**Background**

We build servers one rack unit high (44.45 mm). One board has a 225 W processor in an SP3 socket, and the chassis fans cannot cool it. We need a low active cooler: a heat sink with its own blower, which sits on the processor under a closed chassis lid. Chassis air runs from front to rear.

**Goals**

- Carry off 225 W continuously with the processor lid at 80 °C or less, in 35 °C inlet air.
- Send the warm air towards the rear.
- Run day and night for five years.
- Come off in service with a hand screwdriver, with no loose fasteners. The blower must also be replaceable without disturbing the processor.
- Cost no more than 45 euros to make, at 20,000 a year.

**Constraints**

- Height: the chassis lid leaves 29 mm above the processor lid.
- Plan size: up to 135 mm front to rear and 95 mm across, lead excluded.
- Mass: up to 550 g.
- Processor package: 75.4 mm front to rear, 58.5 mm across.
- Mounting: four M3.5 x 0.6 nuts in the socket frame, their faces 2.2 mm below the processor lid. The two pairs are 106 mm apart front to rear. The rear pair is 50 mm apart across, the front pair 46 mm.
- Total force on the processor: 250 to 450 N.
- Supply: four-pin fan header, 2.54 mm pitch, 12 V, 3 A at most including start, with speed signal and 25 kHz PWM control.
- The lead must stand a 20 N pull.
- Anything over 1 g that could burn, lead aside: UL 94 V-0.
- Indoor air, dry, no condensation.

## Design

**What 225 W asks for**

1. **Air first.** If the air may warm by 20 K, the flow is 225 / (1.13 × 1005 × 0.020) ≈ 10 l/s. The lid may stand 45 K above inlet air, so the whole path must stay under 45 / 225 = 0.20 K/W.

2. **Blower on top of the fins, sucking upwards.** A blower beside the fins would allow taller fins. But 80 mm of blower leaves 55 mm of the permitted 135 mm for them, less than the 75.4 mm package, and two of the mounting screws would lie inside the scroll. A blower on top that breathes from above needs an air gap under the chassis lid. A 5 mm gap would nearly halve the fins. So air enters both ends of the fins, runs to the middle, rises into the wheel and leaves to the rear.

3. **Sharing out the height.** The chamber takes 3.8 mm, the fins and their clearance 10.4, the deck above them 1.2 and the blower 13. That makes 28.4 mm, or 28.5 with the thermal compound.

**Spreading and shedding the heat**

4. **Vapour chamber as base.** A solid copper base of this shape weighs about 255 g. The bought chamber weighs 152 g. Solid copper would bring the cooler to about 583 g, over the limit. The length of 120 mm puts 7 mm of base outside the screws, and the width of 82 mm carries the 80 mm blower.

5. **Stamped copper fins.** The cooler needs 67 fins, or 1.34 million a year, so a progressive die pays and serves the cost aim. Strip 0.2 mm thick at 1.2 mm pitch leaves 1.0 mm gaps and gives about 0.115 m² of plate surface. The centre stack runs the full 120 mm between the screws. The two side stacks are one part used twice, 95 mm long, so that they stop short of the springs.

6. **A trench under the wheel.** The inlet is 52 mm across but the fins span 79.4 mm, so the outer channels miss it. Every fin is lowered by 5 mm in the middle, 52 mm wide at the top and 28 at the floor. The outer air crosses this trench to the inlet, and the trench also makes room for the motor.

7. **One shroud, several jobs.** A 1.2 mm steel pressing closes the channels, carries the blower and gives the springs their feet. One part for all this serves the cost aim.

**Moving 10 l/s in 13 mm**

8. **Wheel and scroll.** The wheel is 62 mm across with 29 forward-curved blades. At 8,600 rpm its rim runs at 28 m/s, and ρu² ≈ 0.9 kPa sets the scale of pressure. The scroll opens from about 4 mm through 7 to 9 mm round the wheel. A 68 mm wheel would leave only 1 mm at the start and would hit a screw boss. The scroll is narrow even so, and its flow has to be proved.

9. **Motor hung from the top plate.** Two 3 x 7 x 3 mm ball bearings suit five years of running better than a plain sleeve. A small spring preloads them: 0.96 N/mm × 2.0 mm ≈ 1.9 N, six times the rotor's weight. The bearings, bush and yoke stack deeper than the blower, so the yoke dips 1.5 mm below the deck's top face, into the inlet. The shaft end stays 4.5 mm above the fins. The price is some inlet area.

10. **One coil circuit.** A single-phase stator needs one bridge chip. Its air gap narrows from 0.7 to 0.3 mm along each pole shoe, so the rotor parks off its dead point and can start. At 1.6 ohm a stalled coil would draw 12 / 1.6 = 7.5 A, so the driver must limit current to 2.4 A. Running loss is 1.95² × 1.6 ≈ 6 W. Six vents in the yoke let scroll air pass over the coils.

**Pressing evenly on the processor**

11. **Springs set the force.** Each screw turns 3 mm until its shoulder stops on the nut. Its spring (1.25 mm wire, 6.75 mm mean diameter, 4.5 active coils) has a rate of 81,500 × 1.25⁴ / (8 × 6.75³ × 4.5) ≈ 18 N/mm. Compressed by 4.4 mm it gives 79 N, or 316 N for four. A nut 0.5 mm high or low changes the total by 36 N. The screw has 1.5 mm more travel before it could touch the base.

12. **Captive screws.** An E-clip under the base holds each screw. When loose, the thread tip is level with the nut's face, so the base can lie flat before tightening.

13. **Bending at the rim.** Two screws load each end with 158 N, 5.8 mm outside the thick pad. Over the full 82 mm width the 1.6 mm rim sees 916 / 35 ≈ 26 MPa. Near each screw it is higher, and copper from a bonded chamber is soft, so flatness after clamping needs a test. First the local stress must be worked out against the chamber's yield strength, and the rim thickened if it yields.

**Making it at 20,000 a year**

- Fins: progressive die, zipped. Flanges at bottom and top set the pitch.
- Shroud: DC01 steel, progressive die, nickel plated and blackened. One thickness, with reliefs where bends meet. The soles stay free of blackening for solder.
- Top plate: 1 mm DC01, embossed and pierced, coated black. Shallow beads.
- Yoke: 1.5 mm DC01, drawn in one stroke, zinc plated. Inside radius of two thicknesses.
- Casing, impeller, lead cover: PBT-GF30 V0, injection moulded. Draft, cored bosses, straight pull.
- Bearing tube and rotor bush: C260 brass, turned in one chucking so that their bores run true.
- Shaft: 420 stainless, hardened, ground through-feed. One diameter.
- Springs: coiled from spring steel. Label and insulator: die-cut PET.
- Driver board: FR4.
- Bought: vapour chamber, stator, magnet, bearings, shaft clip, standoffs, screws, E-clips, plug, resins, compound.

**Assembly**

1. Clinch four standoffs into the shroud. Solder fins and shroud to the chamber in one reflow.
2. Stake the bearing tube into the top plate. Stick on insulator and board, glue on the stator and solder its pins through the plate's windows.
3. Solder the lead, slide on its cover and pot it. Push in the bearings.
4. Press the shaft into the bush, rivet the bush to the yoke, glue in the magnet, glue on the impeller and balance with putty.
5. Add the preload spring, insert the rotor, then fit shaft clip and label.
6. Set the casing on the shroud and the motor on the casing. Drive four M2 screws into the standoffs.
7. Fit springs, shoulder screws and E-clips. Test, then print the compound.

**Check against the brief**

- 225 W at 80 °C: to be tested. The estimate is 9.4 l/s at 200 Pa, about 21 K air rise and a 75 °C lid. It rests on the blower's specified 26.25 CFM and 880 Pa, which this wheel has yet to show.
- Air to the rear: met. The jet passes above the rear fin inlet, so some warm air may be drawn back; if it is, a baffle must part the two. Two screw heads also stand in it. To be tested with the above.
- Five years: to be tested, once the bearings' grease life over 43,800 h and the winding temperature are worked out. No sum yet backs the estimate of 80 °C for the winding: its 0.3 mm wire carries 28 A/mm², in air already at about 56 °C.
- Height: met, 28.5 mm of 29.
- Plan size: met, 120 x 82 mm of 135 x 95.
- Processor package: met, the 90 x 62 mm contact face covers its 75.4 x 58.5 mm.
- Mass: met, 480 g of 550.
- Force: met by calculation, 316 N in the range of 250 to 450. It depends on the nut height, to be confirmed on the socket drawing with the hole pattern.
- Mounting: met, M3.5 x 0.6 at the given positions.
- Supply: to be tested. 1.95 A running and a 2.4 A limit would keep within 3 A, but the program has only the driver's bare board, not its circuit. The plug has four pins at 2.54 mm, two of them for PWM and speed signal. The 25 kHz control, the bridge at full motor current and the number of turns are to be tested.
- Lead pull of 20 N: to be tested. The cover's hooks and its resin take it, not the board's solder.
- V-0: met by the choice of PBT, FR4 and plug material, but open for the stator. The PET films weigh under 1 g. The bought stator's insulation must be ordered to the same class.
- Dry indoor air: met. The steel pieces made for this cooler are plated, coated, blackened or stainless.
- Service: met for the cooler, which four captive screws release. Four M2 screws, which are not captive, release the blower. Whether "no loose fasteners" covers them too is a question for the buyer; if so, they must be made captive.
- 45 euros: not costed. Quotes for bought parts, tooling and assembly must be added up before release. Stamped fins, a repeated side stack, one reflow and the multi-purpose shroud serve it.

design.py (build123d, millimetres) builds the pieces and their assembly, and ends with product, the parts list, where each made piece names the folder of its shop programs. Its other words: bodies: what moves as one, the first standing still; joins: how the copies of a body hold; joints: a tree, each at 0 in the pose drawn; flexible: thin and springy; stops: copies that meet at the end of a range; springs: their two ends; cables: drawn only; order: each copy with the way it comes from, and how far; show: about six seconds of the product at work; stands: false if it is held, hung or bolted down; mounted: what a wall, door or bench holds; prop: only held or worked on; hosted: borne by the machine named in part_of; part_of: the larger machine; in_place: wound, tied or threaded where it sits; yearly: how many are made in a year; spec: the ratings, loads, sizes and flows of such a product; tools: tool points with their payload; tolerances: datums, sizes and fits that matter, by piece.

FILE: design.py
"""1U active blower CPU cooler: vapour chamber, zipped copper fins, steel shroud and a radial blower that sucks through them."""
import math

from build123d import *


# Vapour chamber
LENGTH, BASE_W, BASE_R, RIM_T = 120, 82, 3, 1.6
PAD, PAD_H = (90, 62, 4), 2.2  # contact face over the processor's lid
NOTCH = (25, 6)
FILL_D, FILL_Z, TIP_L = 2.4, 2.4, 3
CPU, GREASE = (75.4, 58.5, 6.3), (68, 51, 0.1)  # socket SP3 package and its compound

# Fins
FIN_T, FIN_PITCH, FIN_H = 0.2, 1.2, 10.1
CENTRE_FINS, SIDE_FINS = 27, 20  # they fill the shroud, whose skirts locate them
VALLEY_TOP, VALLEY_FLOOR, VALLEY_H = 52, 28, 5  # leads the outer channels to the inlet

# Shroud
SHROUD_T, BEND_R = 1.2, 0.6
DECK_L, DECK_W, SKIRT_GAP, SKIRT_R = 95, 82, 0.3, 2
DECK_H = FIN_H + 0.3  # the shroud stands on its feet, clear of the fins
HOOD_W, RELIEF = 35, 1.5
FOOT_SPAN, FOOT_R = 74, 1
SLOT_W, SLOT_FROM, SLOT_TO = 5.6, 22.7, 33
RIB_X, RIB, RIB_H = 47, (5, 1.2, 0.5), 0.4
INLET_D, CLINCH_HOLE, CLINCH_HEAD, STANDOFF_D = 52, 4.2, 5.2, 4.1

# Spring screws, M3.5 for the socket's frame
MOUNT_X = 53
MOUNTS = [(MOUNT_X, -25), (MOUNT_X, 25), (-MOUNT_X, 23), (-MOUNT_X, -23)]
HEAD_D, HEAD_H, BODY_D = 7.4, 3.5, 5.1
SHOULDER_D, MOUNT_HOLE, THREAD_D, SHOULDER_L = 4.4, 4.8, 3.5, 19.3
STROKE = 3  # the thread's length: a loose screw stands clear of its nut, a tight one has its shoulder on it
TRAVEL = STROKE + 1.5  # the base floats on the springs, whatever the heights of lid and nuts
E_CLIP_D, E_CLIP_OD, E_CLIP_T = 3.2, 7, 0.6  # DIN 6799
SPRING_OD, SPRING_WIRE, SPRING_COILS, SPRING_L = 8, 1.25, 4.5, 15
SPRING_FREE = 16.4  # 79 N each when tight

# Blower casing and top plate
AXIS = (0, -2.5)
BLOWER_H, PLATE_T, WALL, WALL_DRAFT, DRAFT = 13, 1, 2, 1, 0.5
SHUT_OFF = 3  # lean of the edges from which the moulds' halves shut on each other
SCROLL_BACK, SCROLL_R = -39.7, (115, 37, 42)  # the scroll's arcs from the nose round to the outlet
OUTLET_X, OUTLET_W, TIE_T = 38, 58.5, 1.2
CORNER_R, NOSE_R, BOSS_R, BLEND_R = 10, 2, 4.6, 7
BOSSES = [(-37.3, -23.3), (-25, 31.8), (30.5, 34.3), (24.3, -31.5)]
SCREW_D, SCREW_L, SCREW_HOLE = 2, 8, 2.4
DIMPLE_D, DIMPLE_H, DIMPLE_SLOPE = 4.4, 1.6, 30
BEAD_R, BEAD_W, BEAD_FROM, BEAD_ARC = 27, 4.6, 50, 44
SEAT_D, SINK, SINK_SLOPE, FORM_R = 34.5, 0.4, 60, 0.3
LABEL_D, FILM_T = 33.5, 0.2

# Motor; depths are measured down from the plate's seat
BEARING_ID, BEARING_OD, BEARING_W, BEARINGS = 3, 7, 3, (0.3, 4.1)  # 683
TUBE_D, TUBE_FLANGE, TUBE_LAND, LEAD_IN = 9, 11.5, 6, 0.2
TUBE_BORE = BEARING_OD - 0.005  # K6, which leaves the bearings their play
TUBE_NECK, TUBE_FLARE, LIP_BORE = 9.5, 10.5, 8.2  # the staked lip stands outside the bearing's seat
SHAFT_D = 2.99  # slides in the inner rings, so that the spring preloads them
SHAFT_TOP, GROOVE_D, GROOVE_W, CLIP_OD = -0.7, 2.3, 0.5, 4.3
PRELOAD_OD, PRELOAD_WIRE, PRELOAD_COILS, PRELOAD_L, PRELOAD_FREE = 3.8, 0.3, 2, 1.7, 3.7  # the shaft keeps it on the inner ring
BUSH_D, BUSH_L, BUSH_NECK, BUSH_TAIL, BUSH_HEAD, BUSH_BORE = 8, 2.8, 6, 0.5, 6.8, SHAFT_D - 0.02
YOKE_D, YOKE_T, YOKE_R, YOKE_RIM = 34, 1.5, 3, 3.6
VENTS, VENT_D, VENT_R = 6, 3, 10  # the scroll's pressure drives air over board and coils, and out through these
MAGNET_ID, MAGNET_H, GLUE = 29, 5, 0.05
AIR_GAP, SHOE_ARC, SHOE_T = (0.7, 0.5, 0.3), 74, 1.8  # narrows along each shoe the way the rotor turns, and parks it past the dead point
STATOR_TOP, CORE_TOP, CORE_H, CORE_HUB, TOOTH_W, COIL_L, COIL_T = 3, 4.5, 4, 13.6, 5, 5.4, 1.3
PIN_D, PIN_R, PIN_ANGLES, PIN_TIP, PIN_HOLE, WINDOW_D = 1, 10, (135, 225), -0.3, 1.3, 5  # soldered through windows under the label
WHEEL_D, WHEEL_TOP, WHEEL_T, WHEEL_BORE = 62, 1.9, 1.4, 33
HUB_BORE, HUB_RIBS, HUB_RIB_D, HUB_GRIP = YOKE_D + 0.3, 9, 1.2, YOKE_D - 0.06  # crush ribs centre the wheel; the glue lies between them
HUB_H, HUB_T, TROUGH_W, TROUGH_H = 6.5, 1, 1.2, 2.3  # the trough round the yoke takes the balancing putty
BLADES, BLADE_ROOT, BLADE_SWEEP, BLADE_BEND, BLADE_T, BLADE_H, BLADE_R = 29, 24, 8, 7, 1, 7.5, 0.3
BOARD_D, BOARD_T, BOARD_HOLE, FILM_HOLE = 33, 0.8, 11.8, 4
TAIL_W, TAIL_Y, TAIL_ELBOW, TAIL_END = 6.8, 17.5, 33, 40
PAD_PITCH, PAD_X = 1.5, 38.4

# Lead
LEAD_ANGLE, CORE_D, JACKET_D, SLEEVE_D, SHRINK_D = 165, 1.1, 3, 3.6, 4
COVER_END, COVER_W, COVER_T = 42.7, 8.9, 0.85
COVER_L, COVER_RIM, COVER_SLOT, HOOK = 15, 3.7, 2.5, 1.5
PLUG, PLUG_PITCH, PLUG_AT = (12.8, 10.2, 4.9), 2.54, (-30, 48, 0)  # four-pin PWM fan header

# Sizes that follow
Z_FACE = CPU[2] + GREASE[2]
Z_RIM = Z_FACE + PAD_H
Z_BASE = Z_RIM + RIM_T
Z_FOOT = Z_BASE + SHROUD_T
Z_DECK = Z_FOOT + DECK_H
CASING_H = BLOWER_H - PLATE_T
Z_PLATE = Z_DECK + CASING_H
Z_SEAT = Z_PLATE - SINK
Z_HEAD = Z_FOOT + SPRING_L
NECK_W = HOOD_W - 2 * (BEND_R + SHROUD_T)
CENTRE_W = (CENTRE_FINS - 1) * FIN_PITCH + FIN_T
TUBE_L = BEARINGS[1] + BEARING_W
BUSH_TOP = TUBE_L + PRELOAD_L
YOKE_H = BUSH_TOP + BUSH_L + YOKE_T - YOKE_RIM
SHAFT_L = YOKE_RIM + YOKE_H + BUSH_TAIL - SHAFT_TOP  # pressed flush with the bush's tail, against a flat anvil
STANDOFF_L = SHROUD_T + CASING_H - DIMPLE_H  # +0 -0.1: the plate's dimples land on steel as it nips the casing
BOARD_FACE = FILM_T + BOARD_T
MOTOR = Pos(*AXIS, Z_SEAT) * Rot(Z=LEAD_ANGLE) * Rot(X=180)  # the motor hangs from the top plate
PINS = [tuple(Vector(PIN_R, 0).rotate(Axis.Z, angle))[:2] for angle in PIN_ANGLES]
WINDOWS = [tuple((MOTOR * Pos(*pin)).position)[:2] for pin in PINS]
ON_FLOOR = (Align.CENTER, Align.CENTER, Align.MIN)
HANGING = (Align.CENTER, Align.CENTER, Align.MAX)


def tan(degrees):
    return math.tan(math.radians(degrees))


def ring(outside, bore, height):
    with BuildPart() as part:
        with BuildSketch():
            Circle(outside / 2)
            Circle(bore / 2, mode=Mode.SUBTRACT)
        extrude(amount=height)
    return part.part


def turned(*outline):
    """A round piece from the (diameter, z) corners of its section."""
    with BuildPart() as part:
        with BuildSketch(Plane.XZ):
            Polygon(*[(d / 2, z) for d, z in outline], align=None)
        revolve(axis=Axis.Z)
    return part.part


def cross_recess(z, across, arm, depth):
    """The driver's room in a head whose top is at z."""
    with BuildPart() as part:
        for plane in (Plane.XZ, Plane.YZ):
            with BuildSketch(plane):
                Polygon((-across / 2, z), (-arm, z - depth), (arm, z - depth), (across / 2, z), align=None)
            extrude(amount=arm / 2, both=True)
    return part.part


def make_vapour_chamber():
    with BuildPart() as part:
        with BuildSketch(Plane.XY.offset(PAD_H)) as rim:
            RectangleRounded(LENGTH, BASE_W, BASE_R)
            with Locations((0, -BASE_W / 2)):
                Rectangle(NOTCH[0], 2 * NOTCH[1], mode=Mode.SUBTRACT)
            fillet(rim.vertices().filter_by(lambda v: abs(v.X) < NOTCH[0]), 2)
            with Locations(*MOUNTS):
                Circle(MOUNT_HOLE / 2, mode=Mode.SUBTRACT)
        extrude(amount=RIM_T)
        with BuildSketch(Plane.XY.offset(PAD_H)):
            RectangleRounded(PAD[0] + 2 * PAD_H, PAD[1] + 2 * PAD_H, PAD[2] + PAD_H)
        extrude(amount=-PAD_H, taper=45)
        with BuildSketch(Plane.XZ.offset(PAD[1] / 2)), Locations((0, FILL_Z)):
            Circle(FILL_D / 2)
        extrude(amount=(BASE_W - PAD[1]) / 2 - TIP_L)
    return part.part


def make_fill_tip():
    with BuildPart() as part:
        Cylinder(FILL_D / 2, TIP_L, align=ON_FLOOR)
        fillet(part.edges().sort_by(Axis.Z)[-1], 1)
    return part.part


def fin_outline(length):
    """A fin's corners, and the three edges that carry a flange."""
    right = [(length / 2, 0), (length / 2, FIN_H), (VALLEY_TOP / 2, FIN_H), (VALLEY_FLOOR / 2, FIN_H - VALLEY_H)]
    corners = right + [(-x, y) for x, y in reversed(right)]
    return corners, [(corners[-1], corners[0]), (corners[2], corners[1]), (corners[-2], corners[-3])]


def fin_stack(length, count, flanged):
    """Zipped plates along z; the first `flanged` of them reach the next plate."""
    corners, flanges = fin_outline(length)
    with BuildPart() as part:
        with BuildSketch(*[Plane.XY.offset(i * FIN_PITCH) for i in range(count)]):
            Polygon(*corners, align=None)
        extrude(amount=FIN_T)
        with BuildSketch():
            for (x0, y), (x1, _) in flanges:
                with Locations((x0, min(y, FIN_H - FIN_T))):
                    Rectangle(x1 - x0, FIN_T, align=Align.MIN)
        extrude(amount=flanged * FIN_PITCH)
    return part.part


def make_centre_fins():
    return fin_stack(LENGTH, CENTRE_FINS, CENTRE_FINS - 1)


def make_side_fins():
    return fin_stack(DECK_L, SIDE_FINS, SIDE_FINS)


def make_shroud():
    t, top = SHROUD_T, DECK_H + SHROUD_T
    skirt, hood, mid = (DECK_W - t) / 2, (HOOD_W - t) / 2, top - t / 2
    with BuildPart() as part:
        # hoods with their feet, at both ends
        with BuildSketch(Plane.YZ.offset(DECK_L / 2 + RELIEF)):
            with BuildLine():
                FilletPolyline((-FOOT_SPAN / 2, t / 2), (-hood, t / 2), (-hood, mid), (hood, mid), (hood, t / 2), (FOOT_SPAN / 2, t / 2), radius=BEND_R + t / 2)
            trace(line_width=t)
        extrude(amount=(LENGTH - DECK_L) / 2 - RELIEF)
        fillet(part.edges().filter_by(Axis.Z).filter_by(lambda e: abs(e.center().Y) > SLOT_TO), FOOT_R)
        with BuildSketch(), Locations(*[(MOUNT_X, side * (SLOT_FROM + SLOT_TO) / 2) for side in (-1, 1)]):
            SlotCenterToCenter(SLOT_TO - SLOT_FROM, SLOT_W, rotation=90)
        extrude(amount=t, mode=Mode.SUBTRACT)
        mirror(about=Plane.YZ)
        # deck with its skirts
        with BuildSketch(Plane.YZ):
            with BuildLine():
                FilletPolyline((-skirt, SKIRT_GAP), (-skirt, mid), (skirt, mid), (skirt, SKIRT_GAP), radius=BEND_R + t / 2)
            trace(line_width=t)
        extrude(amount=DECK_L / 2, both=True)
        fillet(part.edges().filter_by(Axis.Y).filter_by_position(Axis.Z, SKIRT_GAP / 2, 2 * SKIRT_GAP), SKIRT_R)
        with BuildSketch(Plane.XY.offset(DECK_H)):
            Rectangle(LENGTH, NECK_W)
            with GridLocations(DECK_L + RELIEF, NECK_W, 2, 2):
                Circle(RELIEF / 2, mode=Mode.SUBTRACT)
        extrude(amount=t)
        # rib before the outlet
        for z, mode in ((top, Mode.ADD), (DECK_H, Mode.SUBTRACT)):
            with BuildSketch(Plane.XY.offset(z)), Locations((RIB_X, 0)):
                RectangleRounded(RIB[0] + 2 * RIB_H, RIB[1] + 2 * RIB_H, RIB[2] + RIB_H)
            extrude(amount=RIB_H, taper=45, mode=mode)
        # inlet, and holes for the standoffs
        with Locations((*AXIS, top)):
            Hole(INLET_D / 2, t)
        with Locations(*[Pos(x, y, DECK_H) * Rot(X=180) for x, y in BOSSES]):
            CounterSinkHole(CLINCH_HOLE / 2, CLINCH_HEAD / 2, t, counter_sink_angle=90)
    return part.part


def make_standoff():
    """A flush head under the deck, and a serrated collar that bites into it."""
    collar = CLINCH_HOLE + 0.1
    return turned((SCREW_D, 0), (CLINCH_HEAD, 0), (collar, (CLINCH_HEAD - collar) / 2), (collar, SHROUD_T - 0.1), (STANDOFF_D, SHROUD_T), (STANDOFF_D, STANDOFF_L), (SCREW_D, STANDOFF_L))


def scroll():
    """The blower's outline without its lugs."""
    r0, r1, r2 = SCROLL_R
    start = Vector(SCROLL_BACK + r1, AXIS[1] - r1)
    nose = Vector(OUTLET_X, start.Y + r0 - math.sqrt(r0**2 - (OUTLET_X - start.X) ** 2))
    with BuildSketch() as sketch:
        with BuildLine():
            RadiusArc(nose, start, r0)
            front = JernArc(start, (-1, 0), r1, -90)
            back = JernArc(front @ 1, (0, 1), r2, -90)
            side = Line(back @ 1, (OUTLET_X - CORNER_R, AXIS[1] + r2))
            corner = JernArc(side @ 1, (1, 0), CORNER_R, -90)
            Line(corner @ 1, nose)
        make_face()
    return sketch.sketch


def blower_outline():
    with BuildSketch() as sketch:
        add(scroll())
        fillet(nose_of(sketch), NOSE_R)
        with Locations(*BOSSES[:2]):
            Circle(BOSS_R)
        fillet(on_bosses(sketch, BOSSES[:2]), BLEND_R)
    return sketch.sketch


def nose_of(sketch):
    """The outlet's near corner."""
    return sketch.vertices().group_by(Axis.X)[-1].sort_by(Axis.Y)[0]


def on_bosses(sketch, bosses):
    """The corners where these bosses meet the wall."""
    walls = [e for e in sketch.edges() if e.geom_type != GeomType.CIRCLE or e.radius > BOSS_R + 1]
    return [v for e in walls for v in e.vertices() if any(abs(math.dist((v.X, v.Y), b) - BOSS_R) < 1e-3 for b in bosses)]


def board_outline():
    with BuildSketch() as sketch:
        with BuildLine():
            FilletPolyline((0, 0), (TAIL_ELBOW, TAIL_Y), (TAIL_END, TAIL_Y), radius=TAIL_W)
        trace(line_width=TAIL_W)
        Circle(BOARD_D / 2)
        fillet(sketch.vertices().filter_by(lambda v: v.X > 0 and abs(math.hypot(v.X, v.Y) - BOARD_D / 2) < 1e-3 and v.Y > 1), 2)
        Circle(BOARD_HOLE / 2, mode=Mode.SUBTRACT)
    return sketch.sketch


def casing_seats():
    """Room in the casing's top for the plate's dimples, and the notch for the lead cover"""
    seat = DIMPLE_D + 1.3 * PLATE_T
    with BuildPart() as part:
        with Locations(*BOSSES):
            Cone(seat / 2, seat / 2 + 1, DIMPLE_H, align=HANGING)
        with BuildSketch(Plane(Pos(Z=-Z_PLATE) * MOTOR).offset(COVER_RIM)), Locations((COVER_END, TAIL_Y)):
            Rectangle(COVER_L, COVER_W + 0.3, align=(Align.MAX, Align.CENTER))
        extrude(amount=-SINK - COVER_RIM, taper=-SHUT_OFF)
    return part.part


def make_casing():
    """Its top is at z = 0."""
    with BuildSketch() as room:
        add(scroll())
        offset(amount=-WALL)
        fillet(nose_of(room), WALL / 2)
        with Locations(*BOSSES[1:]):
            Circle(BOSS_R, mode=Mode.SUBTRACT)
        fillet(on_bosses(room, BOSSES[1:]), 1.5)
    wall = blower_outline() - room.sketch
    with BuildPart() as part:
        with BuildSketch(Plane.XY.offset(-TIE_T)):
            add(wall)
            with Locations((OUTLET_X, 0)):
                Rectangle(2.5 * WALL, OUTLET_W, mode=Mode.SUBTRACT)
        extrude(amount=TIE_T - CASING_H)
        draft(part.faces().filter_by(Plane.XY, reverse=True), Plane.XY.offset(-TIE_T).reverse(), WALL_DRAFT)
        extrude(wall, amount=TIE_T, dir=(0, 0, -1))  # the closed rim ties the outlet's posts together
        add(casing_seats(), mode=Mode.SUBTRACT)
        core = STANDOFF_D + 0.6  # the standoffs pass through the bosses
        with Locations(*[(x, y, -CASING_H) for x, y in BOSSES]):
            Cone(core / 2, core / 2 - 0.1, CASING_H - DIMPLE_H, align=ON_FLOOR, mode=Mode.SUBTRACT)
    return part.part


def plate_form(outline):
    """The pressed sheet without its holes; its underside is at z = 0."""
    t = PLATE_T
    with BuildPart() as part:
        extrude(outline, amount=t, dir=(0, 0, 1))
        for z, lower, mode in ((0, t, Mode.ADD), (t, 0, Mode.SUBTRACT)):
            sunk = 2 * (SINK * tan(SINK_SLOPE) + lower * tan(45 - SINK_SLOPE / 2))
            with BuildSketch(Plane.XY.offset(z)), Locations(AXIS):
                Circle((SEAT_D + sunk) / 2)
                with PolarLocations(0, 4):
                    SlotArc(Edge.make_circle(BEAD_R, start_angle=BEAD_FROM, end_angle=BEAD_FROM + BEAD_ARC), BEAD_W + sunk)
            extrude(amount=-SINK, taper=SINK_SLOPE, mode=mode)
            floor = DIMPLE_D / 2 + lower * tan(45 - DIMPLE_SLOPE / 2)
            with Locations(*[(x, y, z) for x, y in BOSSES]):
                Cone(floor, floor + DIMPLE_H * tan(DIMPLE_SLOPE), DIMPLE_H, align=HANGING, mode=mode)
        for z, mouth, root in ((t, FORM_R + t, FORM_R), (0, FORM_R, FORM_R + t)):
            flats = part.faces().filter_by(Plane.XY)
            level = lambda z: flats.filter_by_position(Axis.Z, z - 0.01, z + 0.01)
            fillet([e for wire in level(z)[0].inner_wires() for e in wire.edges()], mouth)
            flats = part.faces().filter_by(Plane.XY)
            fillet(level(z - SINK).edges() + level(z - DIMPLE_H).edges(), root)
    return part.part


def make_top_plate():
    with BuildPart() as part:
        add(plate_form(blower_outline()))
        with Locations(*BOSSES):
            Hole(SCREW_HOLE / 2)
        with Locations(*WINDOWS):
            Hole(WINDOW_D / 2)
        with Locations((*AXIS, PLATE_T - SINK)):
            CounterSinkHole(TUBE_NECK / 2, TUBE_FLARE / 2, counter_sink_angle=90)
    return part.part


def make_label():
    with BuildPart() as part:
        Cylinder(LABEL_D / 2, FILM_T, align=ON_FLOOR)
    return part.part


def make_insulator():
    with BuildPart() as part:
        extrude(board_outline(), amount=FILM_T, dir=(0, 0, 1))
        with Locations(*PINS):
            Hole(FILM_HOLE / 2)
    return part.part


def make_driver_board():
    with BuildPart() as part:
        extrude(board_outline(), amount=BOARD_T, dir=(0, 0, 1))
        with Locations(*PINS):
            Hole(PIN_HOLE / 2)
    return part.part


def cover_room():
    """Room for the board's tail, and the slot where the lead leaves."""
    with BuildPart() as part:
        with BuildSketch(Plane.XY.offset(BOARD_FACE)), Locations((COVER_END, TAIL_Y)):
            Rectangle(4 * COVER_T, COVER_SLOT)
        extrude(amount=COVER_RIM - BOARD_FACE, taper=-SHUT_OFF)
        fillet(part.edges().filter_by(Axis.X).group_by(Axis.Z)[0], COVER_SLOT / 2)
        with BuildSketch(Plane.XY.offset(-SINK)), Locations((COVER_END - COVER_T, TAIL_Y)):
            RectangleRounded(COVER_L, COVER_W - 2 * COVER_T, 0.4, align=(Align.MAX, Align.CENTER))
        extrude(amount=SINK + COVER_RIM, taper=-DRAFT)
    return part.part


def blower_room(outline, grown, depth, lean=DRAFT):
    """In the motor's frame: what lies within that outline of the blower, above that depth."""
    with BuildPart() as part:
        with BuildSketch(Plane(MOTOR.inverse() * Pos(Z=Z_PLATE + PLATE_T))):
            add(outline)
            offset(amount=grown)
        extrude(amount=-PLATE_T - SINK - depth, taper=lean)
    return part.part


def cover_mouth():
    """What lies past the leaning ends of the lead cover's cheeks"""
    return blower_room(scroll(), -WALL - HOOK, COVER_RIM, SHUT_OFF)


def make_lead_cover():
    """In the motor's frame: a hood over the solder pads. Its cheeks pass through the casing's notch, under the top plate, and hook behind the wall."""
    with BuildPart() as part:
        with BuildSketch(Plane.XY.offset(-SINK - COVER_T)), Locations((COVER_END, TAIL_Y)):
            RectangleRounded(COVER_L, COVER_W, 0.4 + COVER_T, align=(Align.MAX, Align.CENTER))
        extrude(amount=COVER_T + SINK + COVER_RIM, taper=-DRAFT)
        add(cover_room(), mode=Mode.SUBTRACT)
        add(blower_room(blower_outline(), 0.2, -SINK), mode=Mode.SUBTRACT)
        add(cover_mouth(), mode=Mode.SUBTRACT)
        hooks = extrude(part.faces().group_by(Axis.Z)[-1], amount=HOOK, mode=Mode.PRIVATE)
        add(hooks & blower_room(scroll(), -WALL, COVER_RIM + HOOK))
    return part.part


def make_potting():
    """Fills the hood through the wall: anchors the lead's cores in it, and beds the board's tail on the top plate"""
    with BuildPart() as part:
        add(cover_room())
        with Locations((COVER_END, TAIL_Y, COVER_RIM)):
            Box(COVER_L, COVER_W, SINK + COVER_RIM, align=(Align.MAX, Align.CENTER, Align.MAX), mode=Mode.INTERSECT)
        add(blower_room(scroll(), -WALL, COVER_RIM), mode=Mode.SUBTRACT)
        extrude(board_outline(), amount=BOARD_FACE, dir=(0, 0, 1), mode=Mode.SUBTRACT)
    return part.part

def tube(*lip):
    """The bearing tube, with the outside corners of its lip given from the plate's underside up."""
    seat, mouth, land = TUBE_BORE, TUBE_BORE + 2 * LEAD_IN, (BEARINGS[0] + BEARING_W, BEARINGS[1])
    return turned(*lip, (LIP_BORE, lip[-1][1]), (LIP_BORE, BEARINGS[0] - LEAD_IN), (mouth, BEARINGS[0] - LEAD_IN), (seat, BEARINGS[0]),
                  (seat, land[0]), (TUBE_LAND, land[0]), (TUBE_LAND, land[1]), (seat, land[1]), (seat, TUBE_L - LEAD_IN), (mouth, TUBE_L),
                  (TUBE_D, TUBE_L), (TUBE_D, STATOR_TOP), (TUBE_FLANGE, STATOR_TOP), (TUBE_FLANGE, 0))


def make_bearing_tube():
    return tube((TUBE_NECK, 0), (TUBE_NECK, (TUBE_FLARE - TUBE_NECK) / 2 - PLATE_T), (TUBE_FLARE, -PLATE_T))


def make_inner_ring():
    return ring(4.3, BEARING_ID, BEARING_W)


def make_outer_ring():
    w = BEARING_W
    return turned((5.6, 0), (BEARING_OD, 0), (BEARING_OD, w), (5.6, w), (5.6, w - 0.3), (4.4, w - 0.3), (4.4, 0.3), (5.6, 0.3))


def make_shaft():
    with BuildPart() as part:
        Cylinder(SHAFT_D / 2, SHAFT_L, align=ON_FLOOR)
        chamfer(part.edges().filter_by(GeomType.CIRCLE), LEAD_IN)
        with Locations((0, 0, BEARINGS[0] - GROOVE_W - SHAFT_TOP)):
            add(ring(BEARING_OD, GROOVE_D, GROOVE_W), mode=Mode.SUBTRACT)
    return part.part


def make_shaft_clip():
    with BuildPart() as part:
        add(ring(CLIP_OD, GROOVE_D, GROOVE_W - 0.1))
        Box(CLIP_OD, 0.2, 1, align=(Align.MIN, Align.CENTER, Align.MIN), mode=Mode.SUBTRACT)
    return part.part


def make_preload_spring():
    return ring(PRELOAD_OD, PRELOAD_OD - 2 * PRELOAD_WIRE, PRELOAD_L)


def bush(head_d):
    """The rotor bush, with its tail spread to that diameter."""
    neck = BUSH_L + YOKE_T
    end = neck + BUSH_TAIL * (BUSH_NECK**2 - BUSH_BORE**2) / (head_d**2 - BUSH_BORE**2)
    return turned((BUSH_BORE, LEAD_IN / 2), (BUSH_BORE + LEAD_IN, 0), (BUSH_D, 0), (BUSH_D, BUSH_L), (BUSH_NECK, BUSH_L), (BUSH_NECK, neck),
                  *[(head_d, neck)] * (head_d > BUSH_NECK), (head_d, end), (BUSH_BORE, end))


def make_rotor_bush():
    return bush(BUSH_HEAD)


def make_yoke():
    with BuildPart() as part:
        Cylinder(YOKE_D / 2, YOKE_H, align=ON_FLOOR)
        fillet(part.edges().sort_by(Axis.Z)[-1], YOKE_R + YOKE_T)
        offset(amount=-YOKE_T, openings=part.faces().sort_by(Axis.Z)[0])
        Hole(BUSH_NECK / 2)
        with PolarLocations(VENT_R, VENTS):
            Hole(VENT_D / 2)
    return part.part


def make_magnet():
    return ring(YOKE_D - 2 * YOKE_T - GLUE, MAGNET_ID, MAGNET_H)


def make_stator():
    """In the motor's frame: four teeth with 56 turns of 0.3 wire each, and two pins that pass through the board."""
    hub, middle = CORE_HUB / 2, CORE_TOP + CORE_H / 2
    shoe = [Vector(MAGNET_ID / 2 - gap - SHOE_T / 2, 0).rotate(Axis.Z, side * SHOE_ARC / 2) for gap, side in zip(AIR_GAP, (-1, 0, 1))]
    with BuildPart(mode=Mode.PRIVATE) as pole:
        with BuildSketch(Plane.XY.offset(CORE_TOP)):
            SlotArc(Edge.make_three_point_arc(*shoe), SHOE_T)
            with Locations((shoe[1].X, 0)):
                Rectangle(shoe[1].X - hub + 1, TOOTH_W, align=(Align.MAX, Align.CENTER))
        extrude(amount=CORE_H)
        with BuildSketch(Plane.YZ.offset(hub - 0.1)), Locations((0, middle)):
            RectangleRounded(TOOTH_W + 2 * COIL_T, CORE_H + 2 * COIL_T, COIL_T)
        extrude(amount=COIL_L)
    with BuildPart() as part:
        with Locations((0, 0, STATOR_TOP)):
            add(ring(CORE_HUB, TUBE_D + GLUE, CORE_TOP + CORE_H - STATOR_TOP))
        with PolarLocations(0, 4):
            add(pole.part)
        with Locations(*[Rot(Z=angle) * Pos(PIN_R, 0, STATOR_TOP) for angle in PIN_ANGLES]):
            Cylinder(PIN_D / 2, STATOR_TOP - PIN_TIP, align=HANGING)
            with Locations((1.5, 0)):
                Box(PIN_R - hub + 2, 3, CORE_TOP - STATOR_TOP, align=(Align.MAX, Align.CENTER, Align.MIN))
    return part.part


def make_impeller():
    """Back plate on z = 0; the blades curve forward, anticlockwise about z. The hub's lip seats on the yoke's rim, in a film of glue."""
    lip, floor, tip = YOKE_RIM - WHEEL_TOP - GLUE, HUB_H - TROUGH_H, WHEEL_D / 2 - BLADE_T / 2 - BLADE_R - 0.1
    trough, slack = YOKE_D + 2 * TROUGH_W, 2 * HUB_H * tan(DRAFT)
    hub = trough + 2 * HUB_T
    with BuildPart() as part:
        with BuildSketch(Plane.XY.offset(WHEEL_T)):
            with BuildLine(mode=Mode.PRIVATE) as camber:
                RadiusArc((BLADE_ROOT, 0), Vector(tip, 0).rotate(Axis.Z, BLADE_SWEEP), -BLADE_BEND)
            SlotArc(camber.edge(), BLADE_T)
        blade = extrude(amount=BLADE_H, taper=DRAFT, mode=Mode.PRIVATE)
        add(turned((WHEEL_BORE, 0), (WHEEL_D, 0), (WHEEL_D, WHEEL_T), (hub + slack, WHEEL_T), (hub, HUB_H), (trough, HUB_H), (trough, floor),
                   (HUB_BORE, floor), (HUB_BORE, lip), (WHEEL_BORE, lip)))
        fillet(part.edges().filter_by(GeomType.CIRCLE).filter_by_position(Axis.Z, WHEEL_T - 0.01, WHEEL_T + 0.01).sort_by(SortBy.RADIUS)[0], 0.6)
        with PolarLocations((HUB_GRIP + HUB_RIB_D) / 2, HUB_RIBS):
            add(turned((0, lip), (HUB_RIB_D, lip), (HUB_RIB_D, floor - 3 * LEAD_IN), (HUB_RIB_D - 2 * LEAD_IN, floor), (0, floor)))
        with PolarLocations(0, BLADES):
            add(blade)
        deck = part.faces().filter_by(Plane.XY).filter_by_position(Axis.Z, WHEEL_T - 0.01, WHEEL_T + 0.01)[0]
        fillet([e for wire in deck.inner_wires() if len(wire.edges()) > 1 for e in wire.edges()], BLADE_R)
    return part.part


def make_putty():
    """The balancing machine gives its place and amount for each rotor, to grade G6.3 (0.22 g mm)"""
    with BuildPart() as part:
        with BuildSketch(Plane.XZ), Locations((YOKE_D / 2, HUB_H - TROUGH_H)):
            Rectangle(TROUGH_W, TROUGH_H - 0.3, align=Align.MIN)
        revolve(axis=Axis.Z, revolution_arc=10)
    return part.part


def make_casing_screw():
    with BuildPart() as part:
        Cylinder(2, 1.6, align=ON_FLOOR)
        fillet(part.edges().sort_by(Axis.Z)[-1], 0.9)
        Cylinder(SCREW_D / 2, SCREW_L, align=HANGING)
        chamfer(part.edges().sort_by(Axis.Z)[0], 0.24)
        add(cross_recess(1.6, 2.1, 0.45, 1), mode=Mode.SUBTRACT)
    return part.part


def make_shoulder_screw():
    """The body guides the spring; its cone leads it into the foot's slot, and meets the base only at the end of the travel."""
    step, groove = Z_BASE + TRAVEL - Z_HEAD, Z_RIM - Z_HEAD
    collar, shoulder = groove - E_CLIP_T - 0.05, -SHOULDER_L
    with BuildPart() as part:
        add(turned((0, HEAD_H), (HEAD_D, HEAD_H), (HEAD_D, 0), (BODY_D, 0), (BODY_D, step + BODY_D - MOUNT_HOLE), (SHOULDER_D, step + SHOULDER_D - MOUNT_HOLE),
                   (SHOULDER_D, groove), (E_CLIP_D, groove), (E_CLIP_D, collar), (SHOULDER_D, collar), (SHOULDER_D, shoulder),
                   (THREAD_D, shoulder), (THREAD_D, shoulder - STROKE), (0, shoulder - STROKE)))
        fillet(part.edges().sort_by(Axis.Z)[-1], 1.5)
        chamfer(part.edges().sort_by(Axis.Z)[0], 0.35)
        add(cross_recess(HEAD_H, 4.6, 0.9, 2.4), mode=Mode.SUBTRACT)
    return part.part


def make_screw_spring():
    return ring(SPRING_OD, SPRING_OD - 2 * SPRING_WIRE, SPRING_L)


def make_e_clip():
    with BuildPart() as part:
        add(ring(E_CLIP_OD, E_CLIP_D, E_CLIP_T))
        Box(E_CLIP_OD, 2.7, E_CLIP_T, align=(Align.MAX, Align.CENTER, Align.MIN), mode=Mode.SUBTRACT)
    return part.part


def make_plug():
    length, width, height = PLUG
    with BuildPart() as part:
        Box(*PLUG, align=(Align.MAX, Align.CENTER, Align.MIN))
        with Locations(*[(-length, y, height) for y in (width / 2 - 0.4, -PLUG_PITCH)]):  # key ribs, either side of pins 1 to 3
            Box(8, 0.8, 0.8, align=(Align.MIN, Align.CENTER, Align.MIN))
        with BuildSketch(Plane.YZ.offset(-length)), Locations((0, height / 2)), GridLocations(PLUG_PITCH, 0, 4, 1):
            Rectangle(1, 1)
        extrude(amount=7, mode=Mode.SUBTRACT)
    return part.part


def slab(size):
    with BuildPart() as part:
        with BuildSketch():
            RectangleRounded(*size[:2], 2)
        extrude(amount=size[2])
    return part.part


def make_grease():
    return slab(GREASE)


def make_processor():
    return slab(CPU)


if __name__ == "__main__":
    side_fins, screw, spring, e_clip, casing_screw = make_side_fins(), make_shoulder_screw(), make_screw_spring(), make_e_clip(), make_casing_screw()
    assembly = Compound(children=[
        Pos(Z=Z_FACE) * make_vapour_chamber(),  # Vapour chamber-1
        Pos(0, TIP_L - BASE_W / 2, Z_FACE + FILL_Z) * Rot(X=90) * make_fill_tip(),  # Fill tip-1
        Pos(0, CENTRE_W / 2, Z_BASE) * Rot(X=90) * make_centre_fins(),  # Centre fins-1
        *[Rot(Z=a) * Pos(0, CENTRE_W / 2 + SIDE_FINS * FIN_PITCH, Z_BASE) * Rot(X=90) * side_fins for a in (0, 180)],  # Side fins
        Pos(Z=Z_BASE) * make_shroud(),  # Shroud-1
        *[Pos(x, y, Z_BASE + DECK_H) * make_standoff() for x, y in BOSSES],  # Standoff
        Pos(Z=Z_PLATE) * make_casing(),  # Casing-1
        Pos(Z=Z_PLATE) * make_top_plate(),  # Top plate-1
        *[Pos(x, y, Z_PLATE + PLATE_T - DIMPLE_H) * casing_screw for x, y in BOSSES],  # Casing screw
        Pos(*AXIS, Z_SEAT + PLATE_T) * make_label(),  # Label-1
        MOTOR * make_bearing_tube(),  # Bearing tube-1
        MOTOR * make_insulator(),  # Insulator-1
        MOTOR * Pos(Z=FILM_T) * make_driver_board(),  # Driver board-1
        MOTOR * make_lead_cover(),  # Lead cover-1
        MOTOR * make_potting(),  # Potting-1
        MOTOR * make_stator(),  # Stator-1
        *[MOTOR * Pos(Z=z) * make_outer_ring() for z in BEARINGS],  # Outer ring
        *[MOTOR * Pos(Z=z) * make_inner_ring() for z in BEARINGS],  # Inner ring
        MOTOR * Pos(Z=SHAFT_TOP) * make_shaft(),  # Shaft-1
        MOTOR * Pos(Z=BEARINGS[0] - GROOVE_W + 0.1) * make_shaft_clip(),  # Shaft clip-1
        MOTOR * Pos(Z=TUBE_L) * make_preload_spring(),  # Preload spring-1
        MOTOR * Pos(Z=BUSH_TOP) * make_rotor_bush(),  # Rotor bush-1
        MOTOR * Pos(Z=YOKE_RIM) * make_yoke(),  # Yoke-1
        MOTOR * Pos(Z=YOKE_RIM) * make_magnet(),  # Magnet-1
        MOTOR * Pos(Z=WHEEL_TOP) * make_impeller(),  # Impeller-1
        MOTOR * Pos(Z=WHEEL_TOP) * make_putty(),  # Balancing putty-1
        *[Pos(x, y, Z_HEAD) * screw for x, y in MOUNTS],  # Shoulder screw
        *[Pos(x, y, Z_FOOT) * spring for x, y in MOUNTS],  # Screw spring
        *[Pos(x, y, Z_RIM - E_CLIP_T) * Rot(Z=180 * (x < 0)) * e_clip for x, y in MOUNTS],  # E-clip
        Pos(*PLUG_AT) * make_plug(),  # Plug-1
        Pos(Z=CPU[2]) * make_grease(),  # Grease-1
        make_processor(),  # Processor-1
    ])


OUT = tuple(Vector(1, 0).rotate(Axis.Z, LEAD_ANGLE))  # the way the lead leaves its cover
# The lead's way round the back of the blower, as point and direction
LEAD = [((-40.5, 29, 31.2), (-0.4, 1, 0)), ((-39.3, 33.8, 31.2), (1, 1, 0)), ((-32.8, 39.3, 31.2), (1, 0.65, 0)), ((-23, 44.5, 31), (1, 0.4, 0)), ((-7.3, 49, 31), (1, 0.15, -0.1)),
        ((18.8, 50.4, 24.4), (1, -0.1, -0.4)), ((34, 45.6, 16.4), (0.6, -0.2, -0.8)), ((35, 46, 7), (-0.3, 0.1, -1)), ((29, PLUG_AT[1], PLUG[2] / 2), (-1, 0, 0)),
        ((PLUG_AT[0] + 10, PLUG_AT[1], PLUG[2] / 2), (-1, 0, 0))]


def core(n):
    """Core n of four (PWM, tachometer, 12 V, ground), from its pad through the cover's slot and the sleeve to the plug."""
    across, down = (n // 2 - 0.5) * CORE_D, (n in (0, 3)) * CORE_D
    pad = MOTOR * Pos(PAD_X, TAIL_Y + (n - 1.5) * PAD_PITCH, BOARD_FACE + CORE_D / 2)
    slot = MOTOR * Pos(COVER_END, TAIL_Y + across, BOARD_FACE + 0.8 + down)
    bundle = [["frame", Vector(p) + Vector(-way[1], way[0]).normalized() * -across + Vector(0, 0, CORE_D / 2 - down), way] for p, way in LEAD]
    pin = Vector(PLUG_AT) + Vector(0, (n - 1.5) * PLUG_PITCH, PLUG[2] / 2)
    return {"d": CORE_D, "finish": "black plastic", "through": [["frame", pad.position, OUT], ["frame", slot.position, OUT], *bundle, ["frame", pin, (-1, 0, 0)]]}


def made(name, material, finish, **more):
    return {name: {"folder": name.lower().replace(" ", "_"), "material": material, "finish": finish, **more}}


CHAMBER = "vapour chamber 120 x 82 x 3.8, copper with sintered wick and water, 225 W"
UP, DOWN, FOUR = [0, 0, 1], [0, 0, -1], (1, 2, 3, 4)

product = {
    "name": "1U active blower CPU cooler",
    "yearly": 20000,
    "part_of": "1U server",
    "stands": False,
    "mounted": ["Processor-1"],  # the socket's frame holds the processor and the four shoulder screws
    "pieces": {
        **made("Centre fins", "copper", "copper"),
        **made("Side fins", "copper", "copper"),
        **made("Shroud", "steel DC01", "#57504f nickel"),
        **made("Casing", "PBT-GF30 V0", "#34343a plastic"),
        **made("Top plate", "steel DC01", "#3c3c44 paint"),
        **made("Label", "PET", "#c5ccd6 plastic"),
        **made("Bearing tube", "brass C260", "brass", set=True),
        **made("Insulator", "PET", "black plastic"),
        **made("Driver board", "FR4", "green plastic"),
        **made("Lead cover", "PBT-GF30 V0", "#70706c plastic"),
        **made("Shaft", "stainless steel 420", "stainless steel"),
        **made("Preload spring", "spring steel", "blackened steel"),
        **made("Rotor bush", "brass C260", "brass", set=True),
        **made("Yoke", "steel DC01", "zinc steel"),
        **made("Impeller", "PBT-GF30 V0", "black plastic"),
        **made("Screw spring", "spring steel", "nickel"),
        "Vapour chamber": {"bought": CHAMBER, "material": "copper", "finish": "copper", "grams": 152},
        "Fill tip": {"bought": CHAMBER, "material": "copper", "finish": "#2b2422 paint", "grams": 0.1},
        "Stator": {"bought": "fan motor, wound stator for an 80 x 13 blower, 12 V 23.45 W 26.25 CFM 880 Pa", "material": "electrical steel M270-35A", "finish": "copper", "grams": 15},
        "Magnet": {"bought": "bonded NdFeB ring magnet 30.95 x 29 x 5, 4 poles", "finish": "dark grey paint", "grams": 2.7},
        "Outer ring": {"bought": "BEARING 683"},
        "Inner ring": {"bought": "BEARING 683"},
        "Shaft clip": {"bought": "slit retaining washer 2.3 x 4.3 x 0.4", "material": "PA6", "finish": "black plastic", "flexible": True, "grams": 0.01},
        "Standoff": {"bought": f"self-clinching standoff M{SCREW_D} x {STANDOFF_L:g}, serrated collar, tapped through", "material": "steel", "finish": "zinc steel", "grams": 1,
                     "threads": [{"male": False, "d": SCREW_D, "pitch": 0.4, "from": [0, 0, STANDOFF_L], "to": [0, 0, 0]}]},
        "Casing screw": {"bought": f"ISO7045 M{SCREW_D}x{SCREW_L}", "finish": "blackened steel"},  # with a locking patch
        "Shoulder screw": {"bought": f"captive shoulder screw M{THREAD_D}, class 10.9, shoulder {SHOULDER_D} x {SHOULDER_L}, cross recess", "material": "steel", "finish": "nickel", "grams": 4, "hosted": True,
                           "threads": [{"male": True, "d": THREAD_D, "pitch": 0.6, "from": [0, 0, -SHOULDER_L], "to": [0, 0, -SHOULDER_L - STROKE]}]},
        "E-clip": {"bought": f"DIN6799 {E_CLIP_D}"},
        "Plug": {"bought": "4-pin PWM fan plug, 2.54 pitch, 12 V 3 A", "material": "PA6 V0", "finish": "black plastic", "grams": 1},
        "Potting": {"bought": "non-slumping epoxy resin, 0.2 ml", "material": "epoxy", "finish": "black plastic", "grams": 0.25},
        "Balancing putty": {"bought": "epoxy resin balancing putty", "material": "epoxy", "finish": "blue plastic", "grams": 0.015},
        "Grease": {"bought": "thermal grease pad 68 x 51 x 0.1, 6 W/mK", "material": "silicone", "finish": "grey plastic", "grams": 0.9},
        "Processor": {"bought": "SP3 processor chip 225 W", "finish": "nickel", "grams": 110, "prop": True},
    },
    "bodies": {
        "frame": ["Vapour chamber-1"],
        "rotor": ["Impeller-1", "Balancing putty-1", "Yoke-1", "Magnet-1", "Rotor bush-1", "Shaft-1", "Shaft clip-1", "Preload spring-1", "Inner ring-1", "Inner ring-2"],
        **{f"screw {n}": [f"Shoulder screw-{n}", f"E-clip-{n}"] for n in FOUR},
    },
    "joins": [
        *[[stack, "Vapour chamber-1", "solder"] for stack in ("Centre fins-1", "Side fins-1", "Side fins-2")],  # low-melting paste, one reflow
        ["Shroud-1", "Vapour chamber-1", "solder"],  # by its four feet
        *[[f"Standoff-{n}", "Shroud-1", "press"] for n in FOUR],  # clinched
        ["Grease-1", "Vapour chamber-1", "glue"], ["Grease-1", "Processor-1", "rests"],  # a printed paste that only clings, squeezed by the springs
        ["Bearing tube-1", "Top plate-1", "stake"], ["Label-1", "Top plate-1", "glue"],
        ["Insulator-1", "Top plate-1", "glue"], ["Driver board-1", "Insulator-1", "glue"],
        *[["Potting-1", name, "glue"] for name in ("Driver board-1", "Lead cover-1", "Top plate-1")],
        ["Stator-1", "Bearing tube-1", "glue"], ["Stator-1", "Driver board-1", "solder"],
        ["Outer ring-1", "Bearing tube-1", "press"], ["Outer ring-2", "Bearing tube-1", "press"],  # a light push; the preload keeps both rings on the land
        ["Rotor bush-1", "Yoke-1", "stake"], ["Shaft-1", "Rotor bush-1", "press"], ["Shaft clip-1", "Shaft-1", "snap"],
        ["Magnet-1", "Yoke-1", "glue"], ["Impeller-1", "Yoke-1", "glue"], ["Balancing putty-1", "Impeller-1", "glue"],
        *[[f"E-clip-{n}", f"Shoulder screw-{n}", "snap"] for n in FOUR],
    ],
    "joints": [
        {"name": "spin", "type": "hinge", "on": "frame", "moves": "rotor", "at": [*AXIS, Z_SEAT], "axis": DOWN},
        # each screw also turns, 0.6 a turn into the socket's frame, where its shoulder stops it after STROKE
        *[{"name": f"clamp {n}", "type": "slide", "on": "frame", "moves": f"screw {n}", "at": [x, y, Z_BASE], "axis": DOWN, "range": [0, TRAVEL]} for n, (x, y) in zip(FOUR, MOUNTS)],
    ],
    "stops": [{"joint": f"clamp {n}", "at": at, "between": [f"{piece}-{n}", "Vapour chamber-1"]} for n in FOUR for at, piece in ((0, "E-clip"), (TRAVEL, "Shoulder screw"))],
    "springs": [
        *[{"copy": f"Screw spring-{n}", "from": ["frame", [x, y, Z_FOOT]], "to": [f"screw {n}", [x, y, Z_HEAD]]} for n, (x, y) in zip(FOUR, MOUNTS)],
        {"copy": "Preload spring-1", "from": ["rotor", [*AXIS, Z_SEAT - TUBE_L]], "to": ["rotor", [*AXIS, Z_SEAT - BUSH_TOP]]},
    ],
    "cables": [
        *map(core, range(4)),
        {"d": JACKET_D, "finish": "black plastic", "through": [["frame", p, way] for p, way in LEAD[1:3]]},  # jacket round the cores
        {"d": SHRINK_D, "finish": "black plastic", "through": [["frame", p, way] for p, way in LEAD[2:4]]},  # heat-shrink collar
        {"d": SLEEVE_D, "finish": "black fabric", "through": [["frame", p, way] for p, way in LEAD[3:]]},  # braided sleeve
    ],

    "order": [
        {"put": ["Vapour chamber-1", "Fill tip-1"]},
        *[{"put": [name], "from": UP, "travel": 20} for name in ("Centre fins-1", "Side fins-1", "Side fins-2")],
        {"group": "shroud", "steps": [{"put": ["Shroud-1"]}, {"put": [f"Standoff-{n}" for n in FOUR], "from": DOWN, "travel": 25}]},
        {"put": ["@shroud"], "from": UP, "travel": 20},
        {"group": "motor", "steps": [
            {"put": ["Top plate-1"]},
            *[{"put": [name], "from": DOWN, "travel": 15} for name in ("Bearing tube-1", "Insulator-1", "Driver board-1", "Stator-1")],  # the pins are soldered last, from above
            {"put": ["Plug-1"], "from": [0, 1, 0], "travel": 20},  # on its lead, which is soldered to the board
            {"put": ["Lead cover-1"], "from": OUT, "travel": 20},
            {"put": ["Potting-1"], "in_place": "poured"},
            {"put": ["Outer ring-1", "Inner ring-1"], "from": UP, "travel": 10},
            {"put": ["Outer ring-2", "Inner ring-2"], "from": DOWN, "travel": 10},
            {"group": "wheel", "steps": [
                {"group": "spindle", "steps": [{"put": ["Rotor bush-1"]}, {"put": ["Shaft-1"], "from": UP, "travel": 15}]},
                {"put": ["Yoke-1"]},
                {"put": ["@spindle"], "from": UP, "travel": 15},
                *[{"put": [name], "from": UP, "travel": 15} for name in ("Magnet-1", "Impeller-1")],
                {"put": ["Balancing putty-1"], "in_place": "poured"},  # on the balancing machine
                {"put": ["Preload spring-1"], "from": UP, "travel": 15}]},
            {"put": ["@wheel"], "from": DOWN, "travel": 20},
            *[{"put": [name], "from": UP, "travel": 10} for name in ("Shaft clip-1", "Label-1")]]},
        {"put": ["Casing-1"], "from": UP, "travel": 20},
        {"put": ["@motor"], "from": UP, "travel": 20},
        {"put": [f"Casing screw-{n}" for n in FOUR], "from": UP, "travel": 20},
        {"put": [f"Screw spring-{n}" for n in FOUR], "from": UP, "travel": 30},
        {"put": [f"Shoulder screw-{n}" for n in FOUR], "from": UP, "travel": 30},
        {"put": ["E-clip-1", "E-clip-2"], "from": [1, 0, 0], "travel": 15},
        {"put": ["E-clip-3", "E-clip-4"], "from": [-1, 0, 0], "travel": 15},
        *[{"put": [name], "from": DOWN, "travel": 15} for name in ("Grease-1", "Processor-1")],
    ],
    "show": [
        {"move": {"clamp 1": STROKE, "clamp 3": STROKE}, "seconds": 1},
        {"move": {"clamp 2": STROKE, "clamp 4": STROKE}, "seconds": 1},
        {"move": {"spin": 2160}, "seconds": 4, "steady": True},
    ],
    "tolerances": {  # the rotor hangs on this press fit alone
        "Shaft": {"features": [{"at": [SHAFT_D / 2, 0, SHAFT_L / 2], "size": "h5"}]},
        "Rotor bush": {"features": [{"at": [BUSH_BORE / 2, 0, BUSH_L / 2], "size": "H6"}]},
    },
    "spec": {
        "grams": 480, "volts": 12, "watts": 23.45, "size": [120, 82, 28.4],  # from the contact face, without lead, plug and screw tips
        "mates": [["Vapour chamber-1", "socket SP3"], ["Shoulder screw-1", "M3.5x0.6"], ["Plug-1", "4-pin PWM fan header"]],
        "flows": [{"of": "air", "in": [end * (LENGTH / 2 - 1), FIN_PITCH / 2, Z_BASE + FIN_H / 2], "out": [OUTLET_X - 1, 0, Z_DECK + CASING_H / 2]} for end in (-1, 1)],
        "swap": {"pull": UP, "grip": "Casing-1", "tools": True, "undo": [f"Shoulder screw-{n}" for n in FOUR]},
        "air": {"in": [-1, 0, 0], "watts": 225, "rise": 20},  # it enters at both ends of the fins
    },
}
